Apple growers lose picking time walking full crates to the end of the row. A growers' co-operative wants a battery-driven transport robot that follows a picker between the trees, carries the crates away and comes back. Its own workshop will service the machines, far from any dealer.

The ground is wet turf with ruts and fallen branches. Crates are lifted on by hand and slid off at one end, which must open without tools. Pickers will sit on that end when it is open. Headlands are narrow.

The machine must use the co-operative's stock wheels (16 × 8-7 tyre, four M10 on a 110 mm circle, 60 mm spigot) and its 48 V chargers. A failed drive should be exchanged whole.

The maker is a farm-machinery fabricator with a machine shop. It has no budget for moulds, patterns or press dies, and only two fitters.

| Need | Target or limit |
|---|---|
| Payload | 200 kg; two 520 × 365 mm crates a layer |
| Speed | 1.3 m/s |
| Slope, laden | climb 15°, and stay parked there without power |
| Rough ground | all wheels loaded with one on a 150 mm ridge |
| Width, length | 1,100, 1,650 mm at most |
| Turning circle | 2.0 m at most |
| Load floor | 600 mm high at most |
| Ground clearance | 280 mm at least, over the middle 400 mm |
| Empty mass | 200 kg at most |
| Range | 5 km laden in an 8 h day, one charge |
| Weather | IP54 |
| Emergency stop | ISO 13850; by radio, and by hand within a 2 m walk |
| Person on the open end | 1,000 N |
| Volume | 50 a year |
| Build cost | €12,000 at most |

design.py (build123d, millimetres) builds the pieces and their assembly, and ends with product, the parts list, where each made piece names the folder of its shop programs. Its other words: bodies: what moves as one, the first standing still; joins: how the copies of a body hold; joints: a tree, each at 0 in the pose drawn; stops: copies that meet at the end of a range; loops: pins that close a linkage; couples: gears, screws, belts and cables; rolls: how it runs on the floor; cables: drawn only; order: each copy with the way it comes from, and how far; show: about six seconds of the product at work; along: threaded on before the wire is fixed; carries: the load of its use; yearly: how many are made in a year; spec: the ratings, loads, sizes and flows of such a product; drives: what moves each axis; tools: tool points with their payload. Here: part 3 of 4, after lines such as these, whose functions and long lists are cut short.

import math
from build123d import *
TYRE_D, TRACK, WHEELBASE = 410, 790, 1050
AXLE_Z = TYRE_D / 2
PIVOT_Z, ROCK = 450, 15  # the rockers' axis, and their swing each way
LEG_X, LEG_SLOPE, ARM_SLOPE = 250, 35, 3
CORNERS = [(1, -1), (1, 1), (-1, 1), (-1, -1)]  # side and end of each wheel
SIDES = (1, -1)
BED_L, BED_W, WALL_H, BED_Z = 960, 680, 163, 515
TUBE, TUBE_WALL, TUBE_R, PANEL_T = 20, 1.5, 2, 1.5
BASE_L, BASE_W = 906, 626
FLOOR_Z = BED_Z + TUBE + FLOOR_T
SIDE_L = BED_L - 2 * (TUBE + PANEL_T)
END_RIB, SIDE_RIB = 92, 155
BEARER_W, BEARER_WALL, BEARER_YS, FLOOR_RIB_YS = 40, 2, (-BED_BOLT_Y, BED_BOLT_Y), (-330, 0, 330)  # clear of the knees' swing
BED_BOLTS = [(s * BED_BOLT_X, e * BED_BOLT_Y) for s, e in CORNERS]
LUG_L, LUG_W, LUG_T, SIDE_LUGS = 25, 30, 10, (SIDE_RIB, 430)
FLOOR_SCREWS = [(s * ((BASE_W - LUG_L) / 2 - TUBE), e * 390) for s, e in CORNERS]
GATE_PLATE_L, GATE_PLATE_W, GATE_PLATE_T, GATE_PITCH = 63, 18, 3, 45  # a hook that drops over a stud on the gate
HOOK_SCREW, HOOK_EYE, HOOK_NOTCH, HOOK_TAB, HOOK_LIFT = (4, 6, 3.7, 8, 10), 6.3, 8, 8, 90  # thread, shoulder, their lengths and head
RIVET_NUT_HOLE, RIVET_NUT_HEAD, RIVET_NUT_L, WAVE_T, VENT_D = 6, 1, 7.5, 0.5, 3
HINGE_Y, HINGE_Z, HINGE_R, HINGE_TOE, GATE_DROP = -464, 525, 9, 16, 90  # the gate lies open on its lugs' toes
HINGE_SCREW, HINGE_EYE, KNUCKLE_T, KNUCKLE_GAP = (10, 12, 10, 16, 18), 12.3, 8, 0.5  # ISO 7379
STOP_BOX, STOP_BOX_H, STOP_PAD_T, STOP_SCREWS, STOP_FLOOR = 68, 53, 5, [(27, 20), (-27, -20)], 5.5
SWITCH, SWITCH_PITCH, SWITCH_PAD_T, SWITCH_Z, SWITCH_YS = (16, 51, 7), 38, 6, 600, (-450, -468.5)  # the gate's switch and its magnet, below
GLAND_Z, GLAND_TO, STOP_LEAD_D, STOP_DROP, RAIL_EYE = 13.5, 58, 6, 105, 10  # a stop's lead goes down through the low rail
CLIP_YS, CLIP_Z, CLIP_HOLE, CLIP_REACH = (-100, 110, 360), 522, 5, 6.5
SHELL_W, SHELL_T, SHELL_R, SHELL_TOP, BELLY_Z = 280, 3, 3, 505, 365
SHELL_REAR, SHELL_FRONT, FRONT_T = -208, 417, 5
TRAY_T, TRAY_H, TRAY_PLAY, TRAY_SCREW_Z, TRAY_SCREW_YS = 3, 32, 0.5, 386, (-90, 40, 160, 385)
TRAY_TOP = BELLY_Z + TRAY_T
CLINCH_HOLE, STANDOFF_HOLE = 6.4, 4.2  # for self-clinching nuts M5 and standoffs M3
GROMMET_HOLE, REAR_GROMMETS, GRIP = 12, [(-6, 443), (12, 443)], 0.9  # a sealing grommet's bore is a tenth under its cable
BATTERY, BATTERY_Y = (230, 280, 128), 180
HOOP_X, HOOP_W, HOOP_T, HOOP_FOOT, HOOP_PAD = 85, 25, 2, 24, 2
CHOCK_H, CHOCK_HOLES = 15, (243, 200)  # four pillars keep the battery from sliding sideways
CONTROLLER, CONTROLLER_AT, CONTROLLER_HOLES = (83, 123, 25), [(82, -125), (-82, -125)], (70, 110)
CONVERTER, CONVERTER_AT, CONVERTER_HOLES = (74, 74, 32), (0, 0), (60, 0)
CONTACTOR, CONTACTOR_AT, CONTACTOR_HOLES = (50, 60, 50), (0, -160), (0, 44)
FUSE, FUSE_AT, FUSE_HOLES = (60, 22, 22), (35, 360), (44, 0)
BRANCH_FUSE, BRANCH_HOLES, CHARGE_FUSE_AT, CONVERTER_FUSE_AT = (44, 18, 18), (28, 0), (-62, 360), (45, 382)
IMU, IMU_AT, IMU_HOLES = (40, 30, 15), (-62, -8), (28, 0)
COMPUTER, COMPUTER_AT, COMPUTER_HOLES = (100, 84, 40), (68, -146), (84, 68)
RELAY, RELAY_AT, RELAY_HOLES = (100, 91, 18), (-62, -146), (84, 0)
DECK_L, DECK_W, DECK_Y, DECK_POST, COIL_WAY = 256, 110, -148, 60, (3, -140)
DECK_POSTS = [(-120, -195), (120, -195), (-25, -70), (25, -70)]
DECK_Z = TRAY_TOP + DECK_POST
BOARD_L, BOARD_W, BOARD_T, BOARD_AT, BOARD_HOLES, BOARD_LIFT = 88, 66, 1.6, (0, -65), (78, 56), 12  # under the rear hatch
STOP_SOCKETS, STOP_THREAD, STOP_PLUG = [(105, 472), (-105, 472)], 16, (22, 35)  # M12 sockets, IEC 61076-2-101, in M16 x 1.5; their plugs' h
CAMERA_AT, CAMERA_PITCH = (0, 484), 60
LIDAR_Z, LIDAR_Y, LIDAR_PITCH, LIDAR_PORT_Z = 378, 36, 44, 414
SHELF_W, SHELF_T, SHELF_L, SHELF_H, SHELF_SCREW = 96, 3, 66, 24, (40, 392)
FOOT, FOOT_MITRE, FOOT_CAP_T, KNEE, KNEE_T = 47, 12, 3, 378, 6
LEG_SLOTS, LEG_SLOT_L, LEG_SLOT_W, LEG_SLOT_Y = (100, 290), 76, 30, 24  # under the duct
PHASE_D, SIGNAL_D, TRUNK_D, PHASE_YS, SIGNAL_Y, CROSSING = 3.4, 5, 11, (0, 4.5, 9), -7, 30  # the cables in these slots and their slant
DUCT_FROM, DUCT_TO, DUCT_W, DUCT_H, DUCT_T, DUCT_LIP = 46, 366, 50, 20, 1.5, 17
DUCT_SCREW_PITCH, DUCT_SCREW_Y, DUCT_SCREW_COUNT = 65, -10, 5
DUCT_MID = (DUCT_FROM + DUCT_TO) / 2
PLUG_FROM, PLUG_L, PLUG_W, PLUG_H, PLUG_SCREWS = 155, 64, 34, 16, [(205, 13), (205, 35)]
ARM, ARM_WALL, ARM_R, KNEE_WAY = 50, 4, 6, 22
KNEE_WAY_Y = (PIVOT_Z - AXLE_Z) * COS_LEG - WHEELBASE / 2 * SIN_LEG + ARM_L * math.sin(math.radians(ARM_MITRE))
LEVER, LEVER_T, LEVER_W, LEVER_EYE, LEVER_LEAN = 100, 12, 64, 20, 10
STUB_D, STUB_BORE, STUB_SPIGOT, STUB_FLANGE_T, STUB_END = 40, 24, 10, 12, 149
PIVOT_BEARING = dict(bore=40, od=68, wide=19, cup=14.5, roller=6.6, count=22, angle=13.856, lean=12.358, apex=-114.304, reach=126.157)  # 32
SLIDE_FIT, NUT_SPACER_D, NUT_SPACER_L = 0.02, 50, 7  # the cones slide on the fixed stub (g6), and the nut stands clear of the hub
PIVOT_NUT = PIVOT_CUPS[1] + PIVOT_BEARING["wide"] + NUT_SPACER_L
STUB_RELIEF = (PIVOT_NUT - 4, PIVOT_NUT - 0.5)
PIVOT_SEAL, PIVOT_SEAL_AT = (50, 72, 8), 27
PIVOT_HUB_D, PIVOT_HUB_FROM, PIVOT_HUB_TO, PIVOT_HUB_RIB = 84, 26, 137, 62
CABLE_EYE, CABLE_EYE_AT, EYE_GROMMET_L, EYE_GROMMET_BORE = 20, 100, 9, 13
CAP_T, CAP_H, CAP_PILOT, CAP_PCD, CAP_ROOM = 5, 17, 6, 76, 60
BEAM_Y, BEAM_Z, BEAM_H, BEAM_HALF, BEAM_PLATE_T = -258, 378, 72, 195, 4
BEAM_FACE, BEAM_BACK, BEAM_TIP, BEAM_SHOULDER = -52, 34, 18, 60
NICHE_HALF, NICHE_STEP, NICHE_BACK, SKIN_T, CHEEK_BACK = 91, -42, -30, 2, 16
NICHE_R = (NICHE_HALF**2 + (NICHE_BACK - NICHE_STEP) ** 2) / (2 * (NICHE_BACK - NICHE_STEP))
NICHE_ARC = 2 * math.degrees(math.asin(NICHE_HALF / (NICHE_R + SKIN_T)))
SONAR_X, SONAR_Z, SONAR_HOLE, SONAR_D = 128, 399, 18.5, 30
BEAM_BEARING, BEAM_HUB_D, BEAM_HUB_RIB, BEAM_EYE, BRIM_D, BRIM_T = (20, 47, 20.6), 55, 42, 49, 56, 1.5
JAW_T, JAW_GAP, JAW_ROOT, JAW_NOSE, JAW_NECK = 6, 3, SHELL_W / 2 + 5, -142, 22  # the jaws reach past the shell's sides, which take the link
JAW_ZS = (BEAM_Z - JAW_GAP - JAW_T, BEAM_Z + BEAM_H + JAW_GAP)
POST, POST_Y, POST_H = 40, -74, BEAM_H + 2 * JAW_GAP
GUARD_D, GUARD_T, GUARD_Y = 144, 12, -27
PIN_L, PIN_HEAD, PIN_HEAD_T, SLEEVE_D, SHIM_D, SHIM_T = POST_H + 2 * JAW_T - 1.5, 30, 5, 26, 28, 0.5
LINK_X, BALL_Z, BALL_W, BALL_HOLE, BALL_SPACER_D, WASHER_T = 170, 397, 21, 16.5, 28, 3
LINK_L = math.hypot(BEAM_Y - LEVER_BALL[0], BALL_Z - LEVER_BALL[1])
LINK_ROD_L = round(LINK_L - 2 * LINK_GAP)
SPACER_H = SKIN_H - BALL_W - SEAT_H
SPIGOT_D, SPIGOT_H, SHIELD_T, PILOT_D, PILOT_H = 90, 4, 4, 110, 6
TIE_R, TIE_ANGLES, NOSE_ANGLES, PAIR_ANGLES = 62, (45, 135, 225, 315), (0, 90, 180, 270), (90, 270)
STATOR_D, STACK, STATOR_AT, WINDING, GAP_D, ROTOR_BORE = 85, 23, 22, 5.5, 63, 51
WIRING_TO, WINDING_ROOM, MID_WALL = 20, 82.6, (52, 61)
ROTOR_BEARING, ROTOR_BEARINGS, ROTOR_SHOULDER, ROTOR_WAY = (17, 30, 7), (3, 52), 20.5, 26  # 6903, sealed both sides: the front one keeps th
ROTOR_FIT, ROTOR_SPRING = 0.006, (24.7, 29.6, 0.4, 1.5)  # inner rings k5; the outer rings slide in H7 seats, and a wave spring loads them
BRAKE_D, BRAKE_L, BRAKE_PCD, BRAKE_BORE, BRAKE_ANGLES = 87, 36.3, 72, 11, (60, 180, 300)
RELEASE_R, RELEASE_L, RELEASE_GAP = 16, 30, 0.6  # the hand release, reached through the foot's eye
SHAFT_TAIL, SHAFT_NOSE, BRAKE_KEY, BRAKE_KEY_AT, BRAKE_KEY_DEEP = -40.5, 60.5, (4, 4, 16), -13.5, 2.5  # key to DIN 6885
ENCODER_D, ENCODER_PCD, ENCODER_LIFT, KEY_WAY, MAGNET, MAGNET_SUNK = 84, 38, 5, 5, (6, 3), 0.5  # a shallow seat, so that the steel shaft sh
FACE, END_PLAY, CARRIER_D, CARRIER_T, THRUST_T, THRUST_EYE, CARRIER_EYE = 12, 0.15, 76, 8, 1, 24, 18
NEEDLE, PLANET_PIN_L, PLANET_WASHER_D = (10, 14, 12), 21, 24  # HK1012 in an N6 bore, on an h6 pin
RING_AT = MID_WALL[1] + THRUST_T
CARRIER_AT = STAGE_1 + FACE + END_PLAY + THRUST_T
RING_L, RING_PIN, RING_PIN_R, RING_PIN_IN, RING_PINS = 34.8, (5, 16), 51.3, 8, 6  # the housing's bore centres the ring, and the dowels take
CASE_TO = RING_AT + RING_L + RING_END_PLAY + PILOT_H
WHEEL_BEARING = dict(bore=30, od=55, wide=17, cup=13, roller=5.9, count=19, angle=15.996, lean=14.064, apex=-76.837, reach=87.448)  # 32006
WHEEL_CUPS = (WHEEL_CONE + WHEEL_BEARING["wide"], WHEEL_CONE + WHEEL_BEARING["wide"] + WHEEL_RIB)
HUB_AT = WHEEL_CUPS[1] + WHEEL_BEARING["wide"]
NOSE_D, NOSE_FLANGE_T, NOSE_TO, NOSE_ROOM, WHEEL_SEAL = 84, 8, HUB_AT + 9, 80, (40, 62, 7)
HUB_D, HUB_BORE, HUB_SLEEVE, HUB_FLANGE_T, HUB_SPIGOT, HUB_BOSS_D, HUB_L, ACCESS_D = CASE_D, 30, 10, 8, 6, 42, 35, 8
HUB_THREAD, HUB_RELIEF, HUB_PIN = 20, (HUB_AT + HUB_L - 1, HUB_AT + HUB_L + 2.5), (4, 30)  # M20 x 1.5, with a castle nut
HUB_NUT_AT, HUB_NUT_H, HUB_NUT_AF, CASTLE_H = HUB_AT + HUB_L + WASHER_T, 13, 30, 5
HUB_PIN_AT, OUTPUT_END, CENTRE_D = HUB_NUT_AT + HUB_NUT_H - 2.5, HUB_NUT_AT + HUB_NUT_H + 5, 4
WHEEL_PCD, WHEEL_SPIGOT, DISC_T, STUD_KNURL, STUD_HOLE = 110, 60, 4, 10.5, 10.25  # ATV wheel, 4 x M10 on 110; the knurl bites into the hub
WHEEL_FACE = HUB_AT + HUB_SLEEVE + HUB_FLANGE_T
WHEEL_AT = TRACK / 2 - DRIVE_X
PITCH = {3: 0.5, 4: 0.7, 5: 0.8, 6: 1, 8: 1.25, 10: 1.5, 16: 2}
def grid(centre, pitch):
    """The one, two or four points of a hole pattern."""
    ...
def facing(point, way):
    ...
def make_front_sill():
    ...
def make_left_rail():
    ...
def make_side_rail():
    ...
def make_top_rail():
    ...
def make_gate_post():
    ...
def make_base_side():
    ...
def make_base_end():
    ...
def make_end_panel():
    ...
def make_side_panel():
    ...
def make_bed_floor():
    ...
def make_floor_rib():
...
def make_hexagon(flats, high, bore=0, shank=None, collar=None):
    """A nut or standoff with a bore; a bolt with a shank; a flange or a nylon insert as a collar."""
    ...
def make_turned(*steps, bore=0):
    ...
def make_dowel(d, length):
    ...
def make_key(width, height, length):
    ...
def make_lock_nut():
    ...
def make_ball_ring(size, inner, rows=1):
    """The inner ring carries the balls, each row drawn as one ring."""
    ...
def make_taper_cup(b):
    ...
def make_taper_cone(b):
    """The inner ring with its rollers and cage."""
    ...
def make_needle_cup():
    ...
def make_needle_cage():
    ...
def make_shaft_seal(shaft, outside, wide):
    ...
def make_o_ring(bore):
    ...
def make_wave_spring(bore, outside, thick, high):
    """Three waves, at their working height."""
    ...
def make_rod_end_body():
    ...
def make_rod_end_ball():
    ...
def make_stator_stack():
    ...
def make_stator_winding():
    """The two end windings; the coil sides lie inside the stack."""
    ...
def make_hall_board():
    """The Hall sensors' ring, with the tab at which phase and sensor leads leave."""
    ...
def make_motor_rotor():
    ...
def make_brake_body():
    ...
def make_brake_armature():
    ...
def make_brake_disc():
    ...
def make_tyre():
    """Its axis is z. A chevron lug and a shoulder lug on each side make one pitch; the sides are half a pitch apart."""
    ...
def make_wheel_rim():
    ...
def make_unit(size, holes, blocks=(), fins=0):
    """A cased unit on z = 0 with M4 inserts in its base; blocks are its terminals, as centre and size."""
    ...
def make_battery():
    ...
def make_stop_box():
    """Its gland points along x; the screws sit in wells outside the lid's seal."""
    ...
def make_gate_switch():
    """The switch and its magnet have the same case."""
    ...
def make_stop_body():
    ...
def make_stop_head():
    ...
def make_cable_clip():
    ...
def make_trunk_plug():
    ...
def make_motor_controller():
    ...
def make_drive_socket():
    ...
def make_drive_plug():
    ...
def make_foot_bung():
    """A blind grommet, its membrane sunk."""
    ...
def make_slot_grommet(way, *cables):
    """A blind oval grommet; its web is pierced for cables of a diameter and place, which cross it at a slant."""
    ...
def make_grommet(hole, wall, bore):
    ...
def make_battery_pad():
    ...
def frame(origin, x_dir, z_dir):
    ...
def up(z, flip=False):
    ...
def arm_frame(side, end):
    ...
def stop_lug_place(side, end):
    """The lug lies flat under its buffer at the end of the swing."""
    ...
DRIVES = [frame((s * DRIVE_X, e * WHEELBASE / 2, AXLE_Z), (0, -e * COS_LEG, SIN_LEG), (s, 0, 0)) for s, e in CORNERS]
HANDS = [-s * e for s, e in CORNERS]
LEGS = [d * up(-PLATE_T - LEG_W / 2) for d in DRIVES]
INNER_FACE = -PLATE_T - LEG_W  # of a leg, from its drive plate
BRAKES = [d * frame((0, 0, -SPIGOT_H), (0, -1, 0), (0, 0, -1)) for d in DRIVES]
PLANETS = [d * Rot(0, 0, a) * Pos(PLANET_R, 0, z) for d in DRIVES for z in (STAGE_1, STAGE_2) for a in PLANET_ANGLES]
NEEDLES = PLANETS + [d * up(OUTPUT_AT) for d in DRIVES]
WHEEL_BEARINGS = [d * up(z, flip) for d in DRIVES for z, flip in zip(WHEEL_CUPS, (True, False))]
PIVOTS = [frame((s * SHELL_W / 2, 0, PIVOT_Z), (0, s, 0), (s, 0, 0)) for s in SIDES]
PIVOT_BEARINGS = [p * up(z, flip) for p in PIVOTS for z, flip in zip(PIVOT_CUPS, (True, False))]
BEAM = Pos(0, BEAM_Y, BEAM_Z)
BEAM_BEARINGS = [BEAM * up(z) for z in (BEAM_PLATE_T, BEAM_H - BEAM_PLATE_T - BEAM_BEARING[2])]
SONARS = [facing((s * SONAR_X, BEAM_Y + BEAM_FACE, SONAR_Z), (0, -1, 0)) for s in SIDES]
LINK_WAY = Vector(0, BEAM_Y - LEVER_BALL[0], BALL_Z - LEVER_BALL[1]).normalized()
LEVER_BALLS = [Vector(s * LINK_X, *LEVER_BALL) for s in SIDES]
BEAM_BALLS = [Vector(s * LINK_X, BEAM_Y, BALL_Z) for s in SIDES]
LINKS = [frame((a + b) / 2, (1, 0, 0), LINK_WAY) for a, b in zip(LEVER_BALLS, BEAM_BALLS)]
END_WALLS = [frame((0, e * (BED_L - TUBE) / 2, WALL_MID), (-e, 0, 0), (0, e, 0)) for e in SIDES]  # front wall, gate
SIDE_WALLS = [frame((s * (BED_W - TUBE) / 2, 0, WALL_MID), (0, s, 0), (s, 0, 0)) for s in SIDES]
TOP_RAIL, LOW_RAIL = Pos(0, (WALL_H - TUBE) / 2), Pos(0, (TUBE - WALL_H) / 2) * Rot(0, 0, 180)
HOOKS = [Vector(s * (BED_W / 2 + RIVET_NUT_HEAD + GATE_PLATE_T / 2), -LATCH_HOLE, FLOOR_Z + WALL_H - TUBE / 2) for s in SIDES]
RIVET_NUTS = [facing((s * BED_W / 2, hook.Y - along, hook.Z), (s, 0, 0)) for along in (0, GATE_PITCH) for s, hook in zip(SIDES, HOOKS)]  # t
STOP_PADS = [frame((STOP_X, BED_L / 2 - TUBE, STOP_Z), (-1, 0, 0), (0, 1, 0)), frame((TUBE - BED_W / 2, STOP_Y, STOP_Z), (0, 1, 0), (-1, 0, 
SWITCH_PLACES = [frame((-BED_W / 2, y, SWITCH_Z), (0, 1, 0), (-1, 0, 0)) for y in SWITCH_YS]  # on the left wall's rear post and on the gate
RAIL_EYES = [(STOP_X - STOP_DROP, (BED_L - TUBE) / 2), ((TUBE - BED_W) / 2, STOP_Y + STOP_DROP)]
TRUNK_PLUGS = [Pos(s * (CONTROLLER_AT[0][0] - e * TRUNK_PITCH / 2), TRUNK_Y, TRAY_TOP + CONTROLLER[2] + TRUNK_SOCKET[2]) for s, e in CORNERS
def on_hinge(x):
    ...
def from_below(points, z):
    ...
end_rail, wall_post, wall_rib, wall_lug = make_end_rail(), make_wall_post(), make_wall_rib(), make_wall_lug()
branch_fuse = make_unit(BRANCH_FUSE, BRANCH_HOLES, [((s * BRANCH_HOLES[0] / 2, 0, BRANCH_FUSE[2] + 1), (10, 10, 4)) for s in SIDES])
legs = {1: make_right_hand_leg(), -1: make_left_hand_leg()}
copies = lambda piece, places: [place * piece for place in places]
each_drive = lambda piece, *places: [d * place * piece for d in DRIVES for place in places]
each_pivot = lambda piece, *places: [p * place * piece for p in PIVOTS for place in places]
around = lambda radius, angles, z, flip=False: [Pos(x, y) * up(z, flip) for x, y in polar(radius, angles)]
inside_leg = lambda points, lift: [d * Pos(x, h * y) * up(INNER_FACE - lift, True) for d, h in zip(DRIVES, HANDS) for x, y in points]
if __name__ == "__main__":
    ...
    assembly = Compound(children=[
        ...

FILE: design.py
        *copies(make_turned((CLINCH_HOLE, -0.9, 0), (8.7, 0, 2), bore=5), [*[facing((s * (TRAY_HALF - TRAY_T), y, TRAY_SCREW_Z), (-s, 0, 0)) for s in SIDES for y in TRAY_SCREW_YS], *[Pos(x, y, TRAY_TOP + HOOP_T) for x, y in HOOP_SCREWS], *from_below(HATCH_SCREWS, SHELL_TOP - SHELL_T)]),  # Clinch nut
        *copies(make_button_screw(5, 10), [*[facing((s * SHELL_W / 2, y, TRAY_SCREW_Z), (s, 0, 0)) for s in SIDES for y in TRAY_SCREW_YS], *from_below(HOOP_SCREWS, BELLY_Z)]),  # Tray screw
        Pos(0, BATTERY_Y, TRAY_TOP) * make_battery(),  # Battery-1
        *copies(make_battery_hoop(), [Pos(-s * HOOP_X, BATTERY_Y, TRAY_TOP) * Rot(0, 0, 90) for s in SIDES]),  # Battery hoop
        *copies(make_battery_pad(), [Pos(-s * HOOP_X, BATTERY_Y, TRAY_TOP + BATTERY[2] + HOOP_PAD) * Rot(0, 0, 90) for s in SIDES]),  # Battery pad
        *copies(make_hexagon(10, CHOCK_H, 6), [Pos(x, y, TRAY_TOP) for x, y in CHOCKS]),  # Battery chock
        *copies(make_button_screw(6, 12), from_below(CHOCKS, BELLY_Z)),  # Chock screw
        *copies(make_motor_controller(), [Pos(*at, TRAY_TOP) for at in CONTROLLER_AT]),  # Motor controller
        *copies(make_trunk_plug(), TRUNK_PLUGS),  # Trunk plug
        Pos(*CONVERTER_AT, TRAY_TOP) * make_unit(CONVERTER, CONVERTER_HOLES, fins=8),  # Converter-1
        Pos(*CONTACTOR_AT, TRAY_TOP) * make_unit(CONTACTOR, CONTACTOR_HOLES, [((s * 12, 31, 25), (14, 4, 36)) for s in SIDES]),  # Contactor-1
        Pos(*FUSE_AT, TRAY_TOP) * make_unit(FUSE, FUSE_HOLES, [((s * 20, 0, 23), (12, 12, 4)) for s in SIDES]),  # Main fuse-1
        Pos(*CHARGE_FUSE_AT, TRAY_TOP) * branch_fuse,  # Charge fuse-1
        Pos(*CONVERTER_FUSE_AT, TRAY_TOP) * branch_fuse,  # Converter fuse-1
        Pos(*IMU_AT, TRAY_TOP) * make_unit(IMU, IMU_HOLES),  # Inertial unit-1
        Pos(*COMPUTER_AT, DECK_Z + TRAY_T) * make_unit(COMPUTER, COMPUTER_HOLES, fins=11),  # Computer-1
        Pos(*RELAY_AT, DECK_Z + TRAY_T) * make_unit(RELAY, RELAY_HOLES),  # Safety relay-1
        *copies(make_button_screw(4, 10), [*from_below(UNIT_SCREWS, BELLY_Z), *from_below(DECK_UNIT_SCREWS, DECK_Z), *from_below(grid((0, SHELL_FRONT + LIDAR_Y), (LIDAR_PITCH, 0)), LIDAR_Z - SHELF_T)]),  # Unit screw
        *copies(make_hexagon(10, DECK_POST, 6), [Pos(x, y, TRAY_TOP) for x, y in DECK_POSTS]),  # Deck post
        *copies(make_button_screw(6, 12), [*from_below(DECK_POSTS, BELLY_Z), *[Pos(x, y, DECK_Z + TRAY_T) for x, y in DECK_POSTS]]),  # Deck screw
        up(DECK_Z) * make_electronics_deck(),  # Electronics deck-1
        *copies(make_turned((STANDOFF_HOLE, 0, BOARD_LIFT), bore=3), [Pos(x, y, DECK_Z) for x, y in grid(BOARD_AT, BOARD_HOLES)]),  # Board standoff
        Pos(*BOARD_AT, DECK_Z + BOARD_LIFT) * make_vehicle_board(),  # Vehicle board-1
        *copies(make_cap_screw(3, 8), [Pos(x, y, DECK_Z + BOARD_LIFT + BOARD_T) for x, y in grid(BOARD_AT, BOARD_HOLES)]),  # Board screw
        *each_pivot(make_pivot_stub(), up(0)),  # Pivot stub
        *each_pivot(make_cap_screw(10, 25), *[Pos(x, y, STUB_FLANGE_T) for x, y in STUB_HOLES]),  # Stub screw
        *copies(make_taper_cup(PIVOT_BEARING), PIVOT_BEARINGS),  # Pivot cup
        *copies(make_taper_cone(PIVOT_BEARING), PIVOT_BEARINGS),  # Pivot cone
        *each_pivot(make_shaft_seal(*PIVOT_SEAL), up(PIVOT_SEAL_AT)),  # Pivot seal
        *each_pivot(make_nut_spacer(), up(PIVOT_NUT - NUT_SPACER_L)),  # Nut spacer
        *each_pivot(make_lock_nut(), up(PIVOT_NUT)),  # Pivot nut
        *each_pivot(make_pivot_hub(), up(0)),  # Pivot hub
        *each_pivot(make_pivot_cap(), up(PIVOT_HUB_TO)),  # Pivot cap
        *each_pivot(make_o_ring(PIVOT_BEARING["od"] - 4), up(PIVOT_HUB_TO - CAP_PILOT / 2)),  # Cap O-ring
        *each_pivot(make_cap_screw(4, 12), *around(CAP_PCD / 2, TIE_ANGLES, PIVOT_HUB_TO + CAP_T)),  # Cap screw
        *copies(make_rocker_lever(), [p * Rot(0, 0, -s * LEVER_LEAN) * up(LINK_X + (BALL_W - SHELL_W) / 2) for p, s in zip(PIVOTS, SIDES)]),  # Rocker lever
        *each_pivot(make_turned((CABLE_EYE + 0.4, 0, EYE_GROMMET_L), bore=EYE_GROMMET_BORE), *[facing((e * (PIVOT_HUB_RIB + 1) / 2, 0, CABLE_EYE_AT), (e, 0, 0)) for e in SIDES]),  # Eye grommet
        *copies(make_rocker_arm(), [arm_frame(s, e) for s, e in CORNERS]),  # Rocker arm
        *copies(make_stop_lug(), [stop_lug_place(s, e) for s, e in CORNERS]),  # Stop lug

        *copies(legs[1], LEGS[::2]),  # Right-hand leg
        *copies(legs[-1], LEGS[1::2]),  # Left-hand leg
        *copies(make_knee_plate(), [g * frame((KNEE - KNEE_T, 0, 0), (0, h, 0), (1, 0, 0)) for g, h in zip(LEGS, HANDS)]),  # Knee plate
        *copies(make_grommet(KNEE_WAY, KNEE_T, 16), [g * facing((KNEE - KNEE_T, h * round(KNEE_WAY_Y), 0), (-1, 0, 0)) for g, h in zip(LEGS, HANDS)]),  # Knee grommet
        *copies(make_foot_cap(), [g * Pos(-FOOT, 0, 0) * Rot(0, 0, -h * FOOT_MITRE) * frame((0, 0, 0), (0, 1, 0), (-1, 0, 0)) for g, h in zip(LEGS, HANDS)]),  # Foot cap
        *each_drive(make_drive_plate(), up(0)),  # Drive plate
        *each_drive(make_foot_bung(), up(INNER_FACE, True)),  # Foot bung
        *copies(make_slot_grommet(1, *[(PHASE_D, -y) for y in PHASE_YS], (SIGNAL_D, -SIGNAL_Y)), inside_leg([(LEG_SLOTS[0], LEG_SLOT_Y)], 0)),  # Lead grommet
        *copies(make_slot_grommet(-1, (TRUNK_D, 0)), inside_leg([(LEG_SLOTS[1], LEG_SLOT_Y)], 0)),  # Trunk grommet
        *copies(make_cable_duct(), [d * frame((DUCT_MID, 0, INNER_FACE), (0, h, 0), (0, 0, -1)) for d, h in zip(DRIVES, HANDS)]),  # Cable duct
        *copies(make_button_screw(3, 5), inside_leg(DUCT_SCREWS, DUCT_T)),  # Duct screw
        *copies(make_drive_socket(), inside_leg([(PLUG_FROM + 0.75 * PLUG_L, LEG_SLOT_Y)], 0)),  # Drive socket
        *copies(make_drive_plug(), inside_leg([(PLUG_FROM + 0.25 * PLUG_L, LEG_SLOT_Y)], 0)),  # Drive plug
        *copies(make_cap_screw(3, 12), inside_leg(PLUG_SCREWS, 7)),  # Socket screw
        *each_drive(make_end_shield(), up(0)),  # End shield
        *each_drive(make_countersunk_screw(4, 12), *around(TIE_R, PAIR_ANGLES, 0.12, True)),  # Shield screw
        *each_drive(make_o_ring(PILOT_D - 4), up(SHIELD_T + PILOT_H / 2), up(CASE_TO - PILOT_H / 2)),  # Drive O-ring
        *each_drive(make_motor_housing(), up(0)),  # Motor housing
        *each_drive(make_stator_stack(), up(STATOR_AT)),  # Stator stack
        *each_drive(make_stator_winding(), up(STATOR_AT)),  # Stator winding
        *each_drive(make_hall_board(), up(STATOR_AT)),  # Hall board
        *each_drive(make_motor_rotor(), up(STATOR_AT)),  # Motor rotor
        *each_drive(make_rotor_shaft(), Rot(0, 0, 180)),  # Rotor shaft
        *each_drive(make_ball_ring(ROTOR_BEARING, False), *[up(z) for z in ROTOR_BEARINGS]),  # Rotor bearing outer
        *each_drive(make_ball_ring(ROTOR_BEARING, True), *[up(z) for z in ROTOR_BEARINGS]),  # Rotor bearing inner
        *each_drive(make_wave_spring(*ROTOR_SPRING), up(ROTOR_BEARINGS[0] - ROTOR_SPRING[3])),  # Rotor spring
        *each_drive(make_key(*BRAKE_KEY), frame((BRAKE_KEY_DEEP - BRAKE_BORE / 2, 0, BRAKE_KEY_AT), (0, 0, 1), (-1, 0, 0))),  # Brake key
        *copies(make_brake_body(), BRAKES),  # Brake body
        *copies(make_brake_armature(), BRAKES),  # Brake armature
        *copies(make_brake_disc(), BRAKES),  # Brake disc
        *copies(make_cap_screw(4, RELEASE_L), [b * Pos(x, y, BRAKE_L + RELEASE_GAP) for b in BRAKES for x, y in RELEASE_HOLES]),  # Release screw
        *copies(make_cap_screw(4, 45), [b * Pos(x, y, BRAKE_L) for b in BRAKES for x, y in BRAKE_HOLES]),  # Brake screw
        *each_drive(make_turned((MAGNET[0], 0, MAGNET[1])), up(SHAFT_TAIL + MAGNET_SUNK - MAGNET[1])),  # Encoder magnet
        *copies(make_turned((6, 0, ENCODER_LIFT), bore=3.2), [b * Pos(x, y, BRAKE_L) for b in BRAKES for x, y in ENCODER_HOLES]),  # Encoder spacer
        *copies(make_encoder_board(), [b * up(BRAKE_L + ENCODER_LIFT) for b in BRAKES]),  # Encoder board
        *copies(make_cap_screw(3, 12), [b * Pos(x, y, BRAKE_L + ENCODER_LIFT + BOARD_T) for b in BRAKES for x, y in ENCODER_HOLES]),  # Encoder screw
        *each_drive(make_motor_pinion(), up(SHAFT_NOSE)),  # Motor pinion
        *each_drive(make_thrust_disc(), up(MID_WALL[1])),  # Thrust disc
        *each_drive(make_ring_gear(), up(RING_AT)),  # Ring gear
        *each_drive(make_dowel(*RING_PIN), *[Pos(x, y, RING_AT + RING_PIN_IN - RING_PIN[1]) for x, y in RING_HOLES]),  # Ring pin
        *copies(make_planet_gear(), PLANETS),  # Planet gear
        *copies(make_needle_cup(), NEEDLES),  # Needle cup
        *copies(make_needle_cage(), NEEDLES),  # Needle cage
        *copies(make_dowel(NEEDLE[0], PLANET_PIN_L), [p * up(END_PLAY) for p in PLANETS]),  # Planet pin
        *copies(make_turned((PLANET_WASHER_D, 0, THRUST_T), bore=NEEDLE[0] + 0.1), [p * up(FACE + END_PLAY) for p in PLANETS]),  # Planet washer
        *each_drive(make_planet_carrier(), up(CARRIER_AT)),  # Planet carrier
        *each_drive(make_carrier_disc(), up(CARRIER_AT + CARRIER_T)),  # Carrier disc
        *each_drive(make_sun_gear(), up(CARRIER_AT)),  # Sun gear
        *each_drive(make_output_shaft(), up(0)),  # Output shaft
        *copies(make_taper_cup(WHEEL_BEARING), WHEEL_BEARINGS),  # Wheel cup
        *copies(make_taper_cone(WHEEL_BEARING), WHEEL_BEARINGS),  # Wheel cone
        *each_drive(make_cone_spacer(), up(WHEEL_CUPS[0])),  # Cone spacer
        *each_drive(make_bearing_nose(), up(0)),  # Bearing nose
        *each_drive(make_cap_screw(5, 16), *around(TIE_R, NOSE_ANGLES, CASE_TO + NOSE_FLANGE_T)),  # Nose screw
        *each_drive(make_cap_screw(8, 120), *around(TIE_R, TIE_ANGLES, CASE_TO + NOSE_FLANGE_T)),  # Tie screw
        *each_drive(make_shaft_seal(*WHEEL_SEAL), up(NOSE_TO, True)),  # Wheel seal
        *each_drive(make_wheel_hub(), up(HUB_AT)),  # Wheel hub
        *each_drive(make_turned((37, 0, WASHER_T), bore=HUB_THREAD + 1), up(HUB_AT + HUB_L)),  # Hub washer
        *each_drive(make_castle_nut(), up(HUB_NUT_AT) * Rot(0, 0, 90)),  # Hub nut
        *each_drive(make_turned((HUB_PIN[0], 0, HUB_PIN[1]), bore=2.4), facing((-HUB_PIN[1] / 2, 0, HUB_PIN_AT), (1, 0, 0))),  # Hub pin
        *each_drive(make_wheel_stud(), *around(WHEEL_PCD / 2, TIE_ANGLES, WHEEL_FACE - HUB_FLANGE_T)),  # Wheel stud
        *each_drive(make_hexagon(15, 10, 10, collar=(21.8, 0, 2)), *around(WHEEL_PCD / 2, TIE_ANGLES, WHEEL_FACE + DISC_T)),  # Wheel nut
        *each_drive(make_wheel_rim(), up(WHEEL_AT)),  # Wheel rim
        *copies(make_tyre(), [frame((s * TRACK / 2, e * WHEELBASE / 2, AXLE_Z), (0, -1, 0), (1, 0, 0)) for s, e in CORNERS]),  # Tyre
        *copies(make_beam_plate(), [BEAM * up(z) for z in (0, BEAM_H - BEAM_PLATE_T)]),  # Beam plate
        BEAM * frame((0, BEAM_FACE, BEAM_H / 2), (1, 0, 0), (0, 1, 0)) * make_right_cheek(),  # Right cheek-1
        BEAM * frame((0, BEAM_FACE, BEAM_H / 2), (-1, 0, 0), (0, 1, 0)) * make_left_cheek(),  # Left cheek-1
        *copies(make_beam_cap(), [BEAM * frame((s * BEAM_HALF, BEAM_FACE, BEAM_H / 2), (s, 0, 0), (0, 1, 0)) for s in SIDES]),  # Beam cap
        BEAM * Pos(0, NICHE_BACK - NICHE_R, BEAM_H / 2) * Rot(0, 0, NICHE_ARC / 2) * frame((0, NICHE_R + SKIN_T, 0), (1, 0, 0), (0, -1, 0)) * make_beam_niche(),  # Beam niche-1
        BEAM * up(BEAM_PLATE_T) * make_beam_hub(),  # Beam hub-1
        *copies(make_ball_ring(BEAM_BEARING, False, 2), BEAM_BEARINGS),  # Beam bearing outer
        *copies(make_ball_ring(BEAM_BEARING, True, 2), BEAM_BEARINGS),  # Beam bearing inner
        BEAM * up(BEAM_PLATE_T + BEAM_BEARING[2]) * make_beam_sleeve(),  # Beam sleeve-1
        *copies(make_beam_collar(), [BEAM * up(BEAM_PLATE_T, True), BEAM * up(BEAM_H - BEAM_PLATE_T)]),  # Beam collar
        *copies(make_turned((SHIM_D, 0, SHIM_T), bore=BEAM_BEARING[0]), [BEAM * up(z) for z in (-JAW_GAP, BEAM_H + JAW_GAP - SHIM_T)]),  # Beam shim
        Pos(0, BEAM_Y, JAW_ZS[1] + JAW_T) * make_beam_pin(),  # Beam pin-1
        BEAM * Pos(0, POST_Y, BEAM_H / 2) * make_jaw_post(),  # Jaw post-1
        Pos(0, BEAM_Y + GUARD_Y, JAW_ZS[0] - GUARD_T) * make_guard_disc(),  # Guard disc-1
        Pos(0, BEAM_Y) * up(JAW_ZS[0] - GUARD_T, True) * make_button_screw(10, 30),  # Pin screw-1
        Pos(0, BEAM_Y + POST_Y) * up(JAW_ZS[0] - GUARD_T, True) * make_button_screw(8, 35),  # Guard screw-1
        Pos(0, BEAM_Y + POST_Y, JAW_ZS[1] + JAW_T) * make_button_screw(8, 20),  # Post screw-1
        *copies(make_turned((18, -22, 0), (SONAR_D, 0, 3)), SONARS),  # Ultrasonic sensor
        *copies(make_hexagon(24, 4, 18), [s * up(-SKIN_T, True) for s in SONARS]),  # Sensor nut
        *copies(make_ball_seat(), [BEAM * Pos(s * LINK_X, 0, BEAM_PLATE_T) for s in SIDES]),  # Ball seat
        *copies(make_ball_spacer(), [Pos(b) * up(BALL_W / 2 + SPACER_H, True) for b in BEAM_BALLS]),  # Ball spacer
        *copies(make_turned((30, 0, WASHER_T), bore=17), [BEAM * Pos(s * LINK_X, 0, z) for z in (-WASHER_T, BEAM_H) for s in SIDES]),  # Beam washer
        *copies(make_hexagon(24, 10, shank=(16, 100)), [BEAM * Pos(s * LINK_X, 0) * up(-WASHER_T, True) for s in SIDES]),  # Beam bolt
        *copies(make_hexagon(24, 10, shank=(16, 55)), [facing(b - Vector(s * BALL_W / 2, 0, 0), (-s, 0, 0)) for b, s in zip(LEVER_BALLS, SIDES)]),  # Lever bolt
        *copies(make_hexagon(24, 14.8, 16, collar=(21, 14.8, 19.6)), [*[BEAM * Pos(s * LINK_X, 0, BEAM_H + WASHER_T) for s in SIDES], *[facing(b + Vector(s * (BALL_W / 2 + LEVER_T), 0, 0), (s, 0, 0)) for b, s in zip(LEVER_BALLS, SIDES)]]),  # Ball nut
        *copies(make_link_rod(), LINKS),  # Link rod
        *copies(make_rod_end_body(), [k * end for k in LINKS for end in (up(-LINK_L / 2, True) * Rot(0, 0, 90), up(LINK_L / 2))]),  # Rod end
        *copies(make_rod_end_ball(), [*[Pos(b) * Rot(90, 0, 0) for b in BEAM_BALLS], *[Pos(b) * Rot(0, 0, 90) for b in LEVER_BALLS]]),  # Rod end ball
        *copies(make_hexagon(24, 8, 16), [k * up(s * LINK_ROD_L / 2, s < 0) for k in LINKS for s in (-1, 1)]),  # Jam nut
        *copies(make_base_side(), [Rot(0, 0, -90 * s) * Pos(0, (BASE_W - TUBE) / 2, BED_Z + TUBE / 2) for s in SIDES]),  # Base side
        *copies(make_base_end(), [Rot(0, 0, a) * Pos(0, (BASE_L - TUBE) / 2, BED_Z + TUBE / 2) for a in (0, 180)]),  # Base end
        *copies(make_bearer(), [Pos(0, y, BED_Z + TUBE / 2) for y in BEARER_YS]),  # Bearer
        up(BED_Z + TUBE) * make_bed_floor(),  # Bed floor-1
        *copies(make_floor_rib(), [Pos(0, y, BED_Z + TUBE / 2) for y in FLOOR_RIB_YS]),  # Floor rib
        *copies(make_floor_tab(), [Pos(x, y, BED_Z + TUBE - LUG_T / 2) * Rot(0, 0, 90) for x, y in FLOOR_SCREWS]),  # Floor tab
        *copies(make_button_screw(6, 12), [Pos(x, y, FLOOR_Z) for x, y in FLOOR_SCREWS]),  # Floor screw
        *copies(make_button_screw(8, 10), [Pos(x, y, BED_Z + BEARER_WALL) for x, y in BED_BOLTS]),  # Bed screw
        *copies(wall_lug, [Rot(0, 0, a) * Pos(e * rib, (across + LUG_L) / 2, FLOOR_Z - LUG_T / 2) for a, ribs, across in ((0, [END_RIB], BASE_L), (-90, SIDE_LUGS, BASE_W), (90, SIDE_LUGS, BASE_W)) for rib in ribs for e in SIDES]),  # Wall lug
        *copies(make_gate_lug(), [on_hinge(s * END_RIB) for s in SIDES]),  # Gate lug
        *copies(make_gate_knuckle(), [on_hinge(s * (END_RIB + (LUG_T + KNUCKLE_T) / 2 + KNUCKLE_GAP)) for s in SIDES]),  # Gate knuckle
        *copies(make_shoulder_screw(*HINGE_SCREW), [facing((s * (END_RIB + LUG_T / 2), HINGE_Y, HINGE_Z), (s, 0, 0)) for s in SIDES]),  # Hinge screw
        *copies(end_rail, [END_WALLS[0] * TOP_RAIL, END_WALLS[1] * TOP_RAIL, END_WALLS[1] * LOW_RAIL]),  # End rail
        END_WALLS[0] * LOW_RAIL * make_front_sill(),  # Front sill-1
        *copies(make_top_rail(), [w * TOP_RAIL * Rot(0, 90 + 90 * s, 0) for w, s in zip(SIDE_WALLS, SIDES)]),  # Top rail
        SIDE_WALLS[0] * LOW_RAIL * make_side_rail(),  # Side rail-1
        SIDE_WALLS[1] * LOW_RAIL * make_left_rail(),  # Left rail-1
        *copies(wall_post, [w * Pos(e * (length - TUBE) / 2, 0) * Rot(0, 0, -90 * e) for w, length in ((END_WALLS[0], BED_W), (SIDE_WALLS[0], SIDE_L), (SIDE_WALLS[1], SIDE_L)) for e in SIDES]),  # Wall post
        *copies(make_gate_post(), [END_WALLS[1] * frame((e * (BED_W - TUBE) / 2, 0, 0), (0, 1, 0), (0, 0, -e)) for e in SIDES]),  # Gate post
        *copies(wall_rib, [w * Pos(e * rib, 0) * Rot(0, 0, 90) for walls, rib in ((END_WALLS, END_RIB), (SIDE_WALLS, SIDE_RIB)) for w in walls for e in SIDES]),  # Wall rib
        *copies(make_end_panel(), [w * up(-TUBE / 2 - PANEL_T) for w in END_WALLS]),  # End panel
        *copies(make_side_panel(), [w * up(-TUBE / 2 - PANEL_T) for w in SIDE_WALLS]),  # Side panel
        *copies(make_gate_plate(), [frame(hook, (0, -1, 0), (-1, 0, 0)) for hook in HOOKS]),  # Gate plate
        *copies(make_rivet_nut(), RIVET_NUTS),  # Rivet nut
        *copies(make_turned((12, 0, WAVE_T), bore=6.4), [r * up(RIVET_NUT_HEAD + GATE_PLATE_T) for r in RIVET_NUTS[:2]]),  # Hook washer
        *copies(make_shoulder_screw(*HOOK_SCREW), [r * up(RIVET_NUT_HEAD) for r in RIVET_NUTS]),  # Gate screw
        *copies(make_switch_pad(), SWITCH_PLACES),  # Switch pad
        SWITCH_PLACES[0] * up(SWITCH_PAD_T) * make_gate_switch(),  # Gate switch-1
        SWITCH_PLACES[1] * up(SWITCH_PAD_T) * make_gate_switch(),  # Gate magnet-1
        *copies(make_cap_screw(4, 12), [p * Pos(x, y, SWITCH_PAD_T + SWITCH[2]) for p in SWITCH_PLACES for x, y in grid((0, 0), (0, SWITCH_PITCH))]),  # Switch screw
        *copies(make_stop_pad(), STOP_PADS),  # Stop pad
        *copies(make_stop_box(), [p * up(STOP_PAD_T) for p in STOP_PADS]),  # Stop box
        *copies(make_stop_body(), [p * up(STOP_PAD_T + STOP_BOX_H) for p in STOP_PADS]),  # Stop button body
        *copies(make_stop_head(), [p * up(STOP_PAD_T + STOP_BOX_H) for p in STOP_PADS]),  # Stop button head
        *copies(make_cap_screw(4, 10), [p * Pos(x, y, STOP_PAD_T + STOP_FLOOR) for p in STOP_PADS for x, y in STOP_SCREWS]),  # Stop screw
        *copies(make_grommet(RAIL_EYE, TUBE_WALL, GRIP * STOP_LEAD_D), [Pos(x, y) * up(z, flip) for x, y in RAIL_EYES for z, flip in ((FLOOR_Z + TUBE, False), (FLOOR_Z, True))]),  # Rail grommet
        *copies(make_cable_clip(), [frame((-BASE_W / 2, y, CLIP_Z), (0, 1, 0), (-1, 0, 0)) for y in CLIP_YS]),  # Cable clip
    ])


# ======================================================================== Product
def of(name, count=1, k=0):
    """The k-th set of so many copies of a piece."""
    return [f"{name}-{count * k + n + 1}" for n in range(count)]


def one(name, k=0):
    return f"{name}-{k + 1}"


def sets(k, counts):
    return [copy for name, count in counts.items() for copy in of(name, count, k)]


def xyz(vector):
    return [round(value, 4) for value in vector]


def spot(place, *point):
    return (place * Pos(*point)).position


def heading(place, *way):
    return spot(place, *way) - place.position


def thread(d, start, end, male=False, **more):
    return {"male": male, "d": d, "pitch": PITCH.get(d), "from": list(start), "to": list(end), **more}


def tapped(d, points, start, end):
    return [thread(d, (x, y, start), (x, y, end)) for x, y in points]


def made(material, finish, *names):
    return {name: {"folder": name.lower().replace(" ", "_").replace("-", "_"), "material": material, "finish": finish} for name in names}


def bought(name, material, finish, grams, **more):
    return {"bought": name, "material": material, "finish": finish, "grams": grams, **more}


def unit(name, finish, grams, holes):
    return bought(name, "aluminium" if "alumin" in finish else "PC-ABS", finish, grams, threads=tapped(4, grid((0, 0), holes), 0, 9))


MILD, STAINLESS, ALLOY, GEAR_STEEL, LIGHT = "mild steel S235", "stainless steel 304", "alloy steel 42CrMo4", "case-hardening steel 16MnCr5", "aluminium 6061-T6"
MOTOR = "frameless torque motor 85 x 23, bore 51, parallel winding, 48 V, 1.9 N m at 3200 rpm, 16 A, 6.7 N m peak, Hall sensors, thermistor"
BRAKE = "spring-applied brake 4 N m, 24 V, bore 11, 87 x 36.3, with two hand release screws"
STOP = "emergency stop button in a 68 x 68 box with an M20 gland for one or two leads, 40 mm head, twist release, 2 NC, IP65"
STOP_LINK = "circular connector M12 A, 4 pins, 4 A, IP67: panel socket M16 x 1.5 and angled plug"
GATE_SWITCH = "coded magnetic safety switch 51 x 16 x 7, 24 V, two contacts closed while its magnet is beside it, IP67, with magnet"
DRIVER = "two-channel brushless motor controller 48 V, 2 x 50 A, battery current limit, CAN, Hall and encoder inputs, two brake outputs 24 V 1.5 A, safe torque off, precharge, two keyed motor plugs"
BEAM_BALL = "double-row angular contact ball bearing 3204-2RS, 20 x 47 x 20.6"
WHEEL = "ATV wheel 16 x 8-7, tubeless lug tyre on a steel rim, 4 x 110, 4 ply, 160 kg"
BUFFER = "polyurethane buffer 40 x 10, 90 Shore A, with a stud M8 x 9"
PLUG = "sealed keyed hybrid connector, 3 x 50 A and 10 x 3 A, plug and socket"
NEEDLE_BEARING = "needle roller bearing HK 1012, drawn cup, 10 x 14 x 12"
ROD_END = "rod end M16, male, right-hand, bore 16, 23.2 kN"

PIECES = {
    **made(MILD, "black paint", "Base side", "Base end", "Bearer", "Bed floor", "Floor rib", "Floor tab", "Wall lug", "Gate lug", "Gate knuckle", "Stop pad", "Switch pad"),
    **made(MILD, "black paint", "End rail", "Front sill", "Top rail", "Side rail", "Left rail", "Wall post", "Gate post", "Wall rib", "End panel", "Side panel"),
    **made(MILD, "grey paint", "Chassis shell", "Rear wall", "Front wall", "Pivot flange", "Beam jaw"),
    **made("structural steel S355", "grey paint", "Cross tube", "Chassis strap"),
    **made(MILD, "zinc steel", "Beam sleeve", "Beam collar", "Link rod", "Nut spacer"),
    **made(STAINLESS, "stainless steel", "Gate plate", "Pivot hub", "Rocker lever", "Rocker arm", "Stop lug", "Right-hand leg", "Left-hand leg", "Knee plate", "Foot cap", "Drive plate", "Cable duct"),
    **made(STAINLESS, "stainless steel", "Beam plate", "Right cheek", "Left cheek", "Beam cap", "Beam niche", "Beam hub", "Ball seat", "Ball spacer", "Beam pin"),
    **made("aluminium 5052-H32", "aluminium", "Belly tray", "Battery hoop", "Electronics deck", "Lidar shelf", "Hatch lid"),
    **made("foam", "black rubber", "Hatch gasket"),
    **made(LIGHT, "aluminium", "Pivot cap", "Jaw post", "Guard disc"),
    **made(LIGHT, "black anodised aluminium", "Motor housing", "Bearing nose"),
    **made("steel C45", "zinc steel", "End shield", "Wheel hub"),
    **made("steel C45", "steel", "Rotor shaft", "Cone spacer"),
    **made(ALLOY, "steel", "Output shaft", "Ring gear", "Planet carrier"),
    **made(ALLOY, "zinc steel", "Pivot stub"),
    **made(GEAR_STEEL, "steel", "Motor pinion", "Sun gear", "Planet gear"),
    **made("spring steel", "steel", "Thrust disc", "Carrier disc"),
    **made("FR4", "green plastic", "Vehicle board", "Encoder board"),
    **{name: {"bought": size, "finish": "zinc steel"} for size, names in {
        "ISO4762 M3x8": ["Board screw"], "ISO4762 M3x10": ["Camera screw"], "ISO4762 M3x12": ["Socket screw", "Encoder screw"], "ISO4762 M4x10": ["Stop screw"], "ISO4762 M4x12": ["Cap screw", "Switch screw"], "ISO4762 M4x45": ["Brake screw"],
        "ISO4762 M5x16": ["Nose screw"], "ISO4762 M8x120": ["Tie screw"], "ISO4762 M10x25": ["Stub screw"],
        "ISO7380 M3x5": ["Duct screw"], "ISO7380 M4x8": ["Panel screw"], "ISO7380 M4x10": ["Unit screw"], "ISO7380 M5x8": ["Shelf screw"], "ISO7380 M5x10": ["Tray screw", "Hatch screw"],
        "ISO7380 M6x12": ["Deck screw", "Chock screw", "Floor screw"], "ISO7380 M8x10": ["Bed screw"], "ISO7380 M8x20": ["Post screw"], "ISO7380 M8x35": ["Guard screw"], "ISO7380 M10x30": ["Pin screw"],
        "ISO10642 M4x12": ["Shield screw"], "ISO7089 M20": ["Hub washer"], "DIN137 M6": ["Hook washer"],
        "ISO4017 M16x100": ["Beam bolt"], "ISO4017 M16x55": ["Lever bolt"], "ISO7089 M16": ["Beam washer"], "ISO7040 M16": ["Ball nut"], "ISO4035 M16": ["Jam nut"],
        "CLINCH M5": ["Clinch nut"], "STANDOFF M3x12": ["Board standoff"],
    }.items() for name in names},
    **{name: {"bought": size} for size, names in {
        "ORING 106x2": ["Drive O-ring"], "ORING 64x2": ["Cap O-ring"],
        "BEARING 6903": ["Rotor bearing outer", "Rotor bearing inner"],
    }.items() for name in names},
    "Beam bearing outer": bought(BEAM_BALL, "bearing steel 100Cr6", "ground steel", 115),
    "Beam bearing inner": bought(BEAM_BALL, "bearing steel 100Cr6", "ground steel", 45),
    "Wheel stud": bought(f"knurled press-in wheel stud M10 x 28, knurl {STUD_KNURL}, class 10.9", "steel", "zinc steel", 24, threads=[thread(10, (0, 0, 8), (0, 0, 28), True)]),
    "Hub nut": bought("low castle nut M20 x 1.5, class 8, zinc plated", "steel", "zinc steel", 38, threads=[thread(HUB_THREAD, (0, 0, 0), (0, 0, HUB_NUT_H), pitch=1.5)]),
    "Hub pin": bought("spring pin 4 x 30, ISO 8752", "spring steel", "steel", 1.77),
    "Hinge screw": bought("shoulder screw 12 x 10, M10, ISO 7379, class 012.9, zinc flake coated", "steel", "zinc steel", 32, threads=[thread(HINGE_SCREW[0], (0, 0, 0), (0, 0, -HINGE_SCREW[3]), True)]),
    "Gate screw": bought("stepped screw M4, shoulder 6 x 3.7, stainless", "stainless steel 304", "stainless steel", 4, threads=[thread(HOOK_SCREW[0], (0, 0, 0), (0, 0, -HOOK_SCREW[3]), True)]),
    "Rivet nut": bought("blind rivet nut M4, flat head, sheet 0.5-3, steel", "steel", "zinc steel", 1.3, set=True, threads=tapped(HOOK_SCREW[0], [(0, 0)], -TUBE_WALL - 1, -RIVET_NUT_L)),
    "Wheel nut": bought("serrated flange nut M10, class 8, zinc plated, DIN 6923", "steel", "zinc steel", 13, threads=tapped(10, [(0, 0)], 0, 10)),
    "Pivot nut": bought("bearing lock nut KMK 8, M40 x 1.5, with its own locking insert", "steel", "steel", 80, threads=[thread(STUB_D, (0, 0, 0), (0, 0, 9), pitch=1.5)]),
    "Deck post": bought("hexagon pillar M6 x 60, tapped at both ends, nickel-plated brass", "brass", "nickel", 38.9, threads=tapped(6, [(0, 0)], 0, 14) + tapped(6, [(0, 0)], DECK_POST, DECK_POST - 14)),
    "Battery chock": bought("hexagon pillar M6 x 15, tapped through, nickel-plated brass", "brass", "nickel", 8.2, threads=tapped(6, [(0, 0)], 0, CHOCK_H)),
    "Hatch limiter": bought("spacer sleeve for M5, 8 x 5.3 x 2, aluminium", "aluminium", "aluminium", 0.15),
    "Beam shim": bought("shim ring 20 x 28 x 0.5, steel, DIN 988", "steel", "steel", 1.184),
    "Encoder magnet": bought("encoder disc magnet 6 x 3, NdFeB N35H, magnetised across its diameter", "NdFeB", "nickel", 0.64),
    "Encoder spacer": bought("spacer sleeve for M3, 6 x 3.2 x 5, aluminium", "aluminium", "aluminium", 0.3),
    "Planet pin": bought("hardened dowel pin 10 h6 x 21, ground, 60 HRC", "bearing steel 100Cr6", "ground steel", 12.9),
    "Planet washer": bought("hardened thrust washer AS 1024, 10 x 24 x 1", "spring steel", "bright steel", 2.9),
    "Ring pin": bought("hardened dowel pin 5 m6 x 16, steel, ISO 8734", "bearing steel 100Cr6", "ground steel", 2.47),
    "Rotor spring": bought("wave spring washer for bearing 6200, 29.6 x 24.7 x 0.4, 45 N", "spring steel", "bright steel", 0.656, flexible=True),
    "Brake key": bought("parallel key DIN6885 A 4 x 4 x 16, steel C45", "steel C45", "steel", 1.9),
    **{f"{place} {ring}": bought(name, "bearing steel 100Cr6", "ground steel", grams) for place, name, masses in (
        ("Wheel", "taper roller bearing 32006, 30 x 55 x 17", (56, 114)), ("Pivot", "taper roller bearing 32008, 40 x 68 x 19", (89, 181))) for ring, grams in zip(("cup", "cone"), masses)},
    "Needle cup": bought(NEEDLE_BEARING, "case-hardened sheet steel", "bright steel", 2.64),
    "Needle cage": bought(NEEDLE_BEARING, "bearing steel 100Cr6", "bright steel", 2.16),
    "Wheel seal": bought("rotary shaft seal 40 x 62 x 7, type AS, nbr", "rubber NBR", "black rubber", 27.1),
    "Pivot seal": bought("rotary shaft seal 50 x 72 x 8, type AS, nbr", "rubber NBR", "black rubber", 37.1),

    "Rod end": bought(ROD_END, "steel", "zinc steel", 131.8, threads=[thread(16, (0, 0, -66), (0, 0, -26), True)]),
    "Rod end ball": bought(ROD_END, "bearing steel 100Cr6", "chrome", 53.2),
    "Buffer": bought(BUFFER, "TPU", "black rubber", 12),
    "Buffer stud": bought(BUFFER, "steel", "zinc steel", 23, threads=[thread(8, (0, 0, 0), (0, 0, 9), True)]),
    "Grommet": bought("sealing grommet for a 12 mm hole in 3 mm sheet and a 4 mm cable", "rubber EPDM", "black rubber", 1, flexible=True),
    "Lidar grommet": bought("sealing grommet for a 12 mm hole in 5 mm sheet and a 6 mm cable", "rubber EPDM", "black rubber", 1, flexible=True),
    **dict.fromkeys(["Lead grommet", "Trunk grommet"], bought("oval blind sealing grommet for a 76 x 30 slot in 3 mm sheet, to be pierced", "rubber EPDM", "black rubber", 9, flexible=True)),
    "Knee grommet": bought("open grommet for a 22 mm hole in 6 mm plate, bore 16", "rubber EPDM", "black rubber", 3, flexible=True),
    "Eye grommet": bought("push-in cable bush for a 20 mm hole, 9 long, bore 13", "rubber EPDM", "black rubber", 2, flexible=True),
    "Rail grommet": bought("sealing grommet for a 10 mm hole in 1.5 mm sheet and a 6 mm cable", "rubber EPDM", "black rubber", 0.6, flexible=True),
    "Cable clip": bought("push-in cable clip for a 5 mm hole and a 6 mm cable", "PA6", "black plastic", 0.6),
    "Foot bung": bought("blind grommet for a 40 mm hole, 3 mm panel", "rubber EPDM", "black rubber", 5, flexible=True),
    "Battery pad": bought("self-adhesive foam rubber tape 25 x 3", "foam", "black rubber", 3),
    "Tyre": bought(WHEEL, "rubber NR", "black rubber", 3800),
    "Wheel rim": bought(WHEEL, "steel", "silver paint", 1700),
    "Stator stack": bought(MOTOR, "electrical steel M270-35A", "steel", 290.6),
    "Stator winding": bought(MOTOR, "copper", "copper", 170),
    "Hall board": bought(MOTOR, "FR4", "green plastic", 3.5),
    "Motor rotor": bought(MOTOR, "steel with NdFeB magnets", "nickel", 191.2),
    "Brake body": bought(BRAKE, "steel", "zinc steel", 605, threads=tapped(3, ENCODER_HOLES, BRAKE_L, BRAKE_L - 7)),
    "Brake armature": bought(BRAKE, "steel", "blackened steel", 207),
    "Brake disc": bought(BRAKE, "steel with friction lining", "dark grey plastic", 80),
    "Release screw": bought(BRAKE, "steel", "zinc steel", 4),
    "Drive socket": bought(PLUG, "PA6-GF30", "black plastic", 28),
    "Drive plug": bought(PLUG, "PA6-GF30", "black plastic", 26),
    "Stop box": bought(STOP, "ABS", "yellow plastic", 111),
    "Stop button body": bought(STOP, "PA6", "black plastic", 14),
    "Stop button head": bought(STOP, "PA6", "red plastic", 14),
    "Stop socket": bought(STOP_LINK, "brass", "nickel", 14, threads=[thread(STOP_THREAD, (0, 0, -12), (0, 0, 0), True, pitch=1.5)]),
    "Stop plug": bought(STOP_LINK, "PA6", "black plastic", 16),
    "Gate switch": bought(GATE_SWITCH, "PA6", "black plastic", 10),
    "Gate magnet": bought(GATE_SWITCH, "PA6", "black plastic", 10),
    "Battery": bought("LiFePO4 battery 51.2 V 30 Ah, 90 A peak, with protection board, thermistor and charging port", "ABS", "dark blue plastic", 15000),
    "Motor controller": unit(DRIVER, "black anodised aluminium", 450, CONTROLLER_HOLES),
    "Trunk plug": bought(DRIVER, "PA6-GF30", "black plastic", 12),
    "Converter": unit("DC-DC converter 48 V to 24 V 2 A and 12 V 6 A, fused", "aluminium", 290, CONVERTER_HOLES),
    "Contactor": unit("sealed DC contactor 150 A with a mirror contact, coil 24 V 6 W", "black plastic", 330, CONTACTOR_HOLES),
    "Main fuse": unit("bolt-down fuse 80 A 80 V in its covered holder", "black plastic", 60, FUSE_HOLES),
    "Charge fuse": unit("fuse 20 A 80 V in its covered holder", "black plastic", 25, BRANCH_HOLES),
    "Converter fuse": unit("fuse 10 A 80 V in its covered holder", "black plastic", 25, BRANCH_HOLES),
    "Safety relay": unit("two-channel safety relay 24 V 2 W, force-guided contacts 6 A, cross-fault detection, monitored reset", "yellow plastic", 170, RELAY_HOLES),
    "Inertial unit": unit("inertial measurement unit, 5 V 0.3 W, serial", "orange anodised aluminium", 35, IMU_HOLES),
    "Computer": unit("fanless navigation computer 12 V 25 W, CAN, Ethernet, USB", "black anodised aluminium", 550, COMPUTER_HOLES),
    "Lidar": unit("scanning lidar 12 V 5 W, Ethernet, IP65", "black plastic", 250, (LIDAR_PITCH, 0)),
    "Stereo camera": bought("stereo depth camera, USB 5 V 2 W, IP65, with a gasket round its rear outlet", "aluminium", "dark grey paint", 75, threads=tapped(3, grid((0, 0), (CAMERA_PITCH, 0)), 0, 7)),
    "Isolator": bought("battery isolator switch 150 A 80 V, IP67", "PA6-GF30", "red plastic", 120),
    "Charging socket": bought("charging socket 80 V 20 A with cap, IP67", "PA6-GF30", "black plastic", 35),
    "Radio receiver": bought("radio remote receiver 24 V 1 W, CAN, with two stop contacts and a start contact, IP67", "PC", "black plastic", 60),
    "Ultrasonic sensor": bought("ultrasonic range sensor M18 x 1 with a 30 mm head and a plug-in lead, 5 V 0.1 W, IP67", "ABS", "black plastic", 16, threads=[thread(18, (0, 0, -22), (0, 0, 0), True, pitch=1)]),
    "Sensor nut": bought("sensor lock nut M18 x 1, 24 across flats", "brass", "nickel", 8, threads=[thread(18, (0, 0, 0), (0, 0, 4), pitch=1)]),
}
PIECES["Pivot stub"]["threads"] = [thread(STUB_D, (0, 0, STUB_RELIEF[1]), (0, 0, STUB_END), True, pitch=1.5)]
PIECES["Output shaft"]["threads"] = [thread(HUB_THREAD, (0, 0, HUB_RELIEF[1]), (0, 0, OUTPUT_END), True, pitch=1.5)]
PIECES["Front wall"]["threads"] = [thread(STOP_THREAD, (x, y, 0), (x, y, FRONT_T), pitch=1.5) for x, y in STOP_SOCKETS]

# ---- Bodies and joints
SIDE_NAMES = ("right", "left")
WHEELS = [f"{SIDE_NAMES[s < 0]} {'front' if e > 0 else 'rear'}" for s, e in CORNERS]
ROCKERS = [f"{SIDE_NAMES[s < 0]} rocker" for s, _ in CORNERS]
LEG_COPIES = [one("Right-hand leg" if hand > 0 else "Left-hand leg", k // 2) for k, hand in enumerate(HANDS)]
PILOT_NEEDLE = len(PLANETS)  # the suns' pilot bearings are counted after the planets'
ON_PIVOT = {"Pivot hub": 1, "Pivot cup": 2, "Pivot seal": 1, "Pivot cap": 1, "Cap O-ring": 1, "Cap screw": 4, "Eye grommet": 2, "Rocker lever": 1, "Lever bolt": 1}
ON_LEG = {
    **dict.fromkeys(["Rocker arm", "Stop lug", "Knee plate", "Foot cap", "Drive plate", "Foot bung", "Knee grommet", "Lead grommet", "Trunk grommet", "Cable duct", "Drive socket", "Drive plug", "End shield", "Motor housing", "Stator stack", "Stator winding", "Hall board"], 1),
    **dict.fromkeys(["Rotor spring", "Brake body", "Brake armature", "Encoder board", "Thrust disc", "Ring gear", "Bearing nose", "Wheel seal"], 1),
    **dict.fromkeys(["Socket screw", "Shield screw", "Drive O-ring", "Rotor bearing outer", "Release screw", "Wheel cup"], 2),
    "Duct screw": DUCT_SCREW_COUNT, "Encoder spacer": 3, "Encoder screw": 3, "Brake screw": 3, "Ring pin": RING_PINS, "Nose screw": 4, "Tie screw": 4,
}
ON_ROTOR = {"Rotor shaft": 1, "Motor rotor": 1, "Rotor bearing inner": 2, "Brake key": 1, "Brake disc": 1, "Encoder magnet": 1, "Motor pinion": 1}
ON_WHEEL = {"Output shaft": 1, "Wheel cone": 2, "Cone spacer": 1, "Wheel hub": 1, "Hub washer": 1, "Hub nut": 1, "Hub pin": 1, "Wheel stud": 4, "Wheel nut": 4, "Wheel rim": 1, "Tyre": 1}
ON_STAGE = {"Planet pin": 3, "Planet washer": 3, "Needle cage": 3}
ON_BEAM = {"Beam plate": 2, "Right cheek": 1, "Left cheek": 1, "Beam cap": 2, "Beam niche": 1, "Beam hub": 1, "Beam bearing outer": 2, "Ultrasonic sensor": 2, "Sensor nut": 2, "Ball seat": 2, "Ball spacer": 2, "Beam bolt": 2, "Beam washer": 4, "Rod end ball": 2, "Ball nut": 2}
ON_LINK = {"Link rod": 1, "Rod end": 2, "Jam nut": 2}
WALLS = [  # rails, posts, ribs, panel
    (["End rail-1", "Front sill-1"], of("Wall post", 2), of("Wall rib", 2), "End panel-1"),
    (["End rail-2", "End rail-3"], of("Gate post", 2), of("Wall rib", 2, 1), "End panel-2"),
    *[([one("Top rail", i), low], of("Wall post", 2, 1 + i), of("Wall rib", 2, 2 + i), one("Side panel", i)) for i, low in enumerate(("Side rail-1", "Left rail-1"))],
]
HOOK_ROUND = round(360 - math.degrees(math.asin((GATE_PLATE_W + HOOK_SCREW[1]) / 2 / GATE_PITCH)), 1)  # swung right round, a hook's back meets the stud


def hinge(name, on, at, axis=(1, 0, 0), **more):
    return {"name": name, "type": "hinge", "on": on, "moves": name, "at": xyz(at), "axis": list(axis), **more}


BODIES = {"chassis": ["Chassis shell-1"], "beam": sets(0, ON_BEAM)}
JOINTS, LOOPS, COUPLES, STOPS = [], [], [], []
for i, side in enumerate(SIDE_NAMES):
    BODIES[f"{side} rocker"] = [*sets(i, ON_PIVOT), one("Ball nut", 2 + i), one("Rod end ball", 2 + i), *[copy for k in (2 * i, 2 * i + 1) for copy in (LEG_COPIES[k], *sets(k, ON_LEG))]]
    BODIES[f"{side} link"] = sets(i, ON_LINK)
    # The ground under the two wheels holds and swings a rocker
    JOINTS.append(hinge(f"{side} rocker", "chassis", (SIDES[i] * LEG_X, 0, PIVOT_Z), range=[-ROCK, ROCK], holds_by="load"))
    JOINTS.append({"name": f"{side} link", "type": "ball", "on": f"{side} rocker", "moves": f"{side} link", "at": xyz(LEVER_BALLS[i]), "axis": xyz(LINK_WAY)})
    LOOPS.append({"between": [f"{side} link", "beam"], "type": "ball", "at": xyz(BEAM_BALLS[i]), "axis": [0, 0, 1]})
# The beam follows the rockers through about 9 degrees each way and has no stop or range of its own
JOINTS.append(hinge("beam", "chassis", (0, BEAM_Y, BEAM_Z + BEAM_H / 2), (0, 0, 1)))
BODIES["gate"] = [*WALLS[1][0], *WALLS[1][1], *WALLS[1][2], WALLS[1][3], *of("Gate knuckle", 2), *of("Rivet nut", 2, 1), *of("Gate screw", 2, 1), "Switch pad-2", "Gate magnet-1", *of("Switch screw", 2, 1)]
HOOKS_UP = {f"{side} hook": HOOK_LIFT for side in SIDE_NAMES}
JOINTS.append(hinge("gate", "chassis", (0, HINGE_Y, HINGE_Z), range=[0, GATE_DROP], after=HOOKS_UP, holds_by="hand"))
STOPS += [{"joint": "gate", "at": 0, "between": ["End panel-2", "Side panel-1"]}, {"joint": "gate", "at": GATE_DROP, "between": ["End rail-3", "Gate lug-1"]}]
for i, hook in enumerate(HOOKS_UP):
    BODIES[hook] = [one("Gate plate", i)]
    JOINTS.append(hinge(hook, "chassis", HOOKS[i], (-1, 0, 0), range=[0, HOOK_ROUND], holds_by=[one("Hook washer", i), one("Gate plate", i)]))
    STOPS += [{"joint": hook, "at": angle, "between": [one("Gate plate", i), one("Gate screw", 2 + i)]} for angle in (0, HOOK_ROUND)]
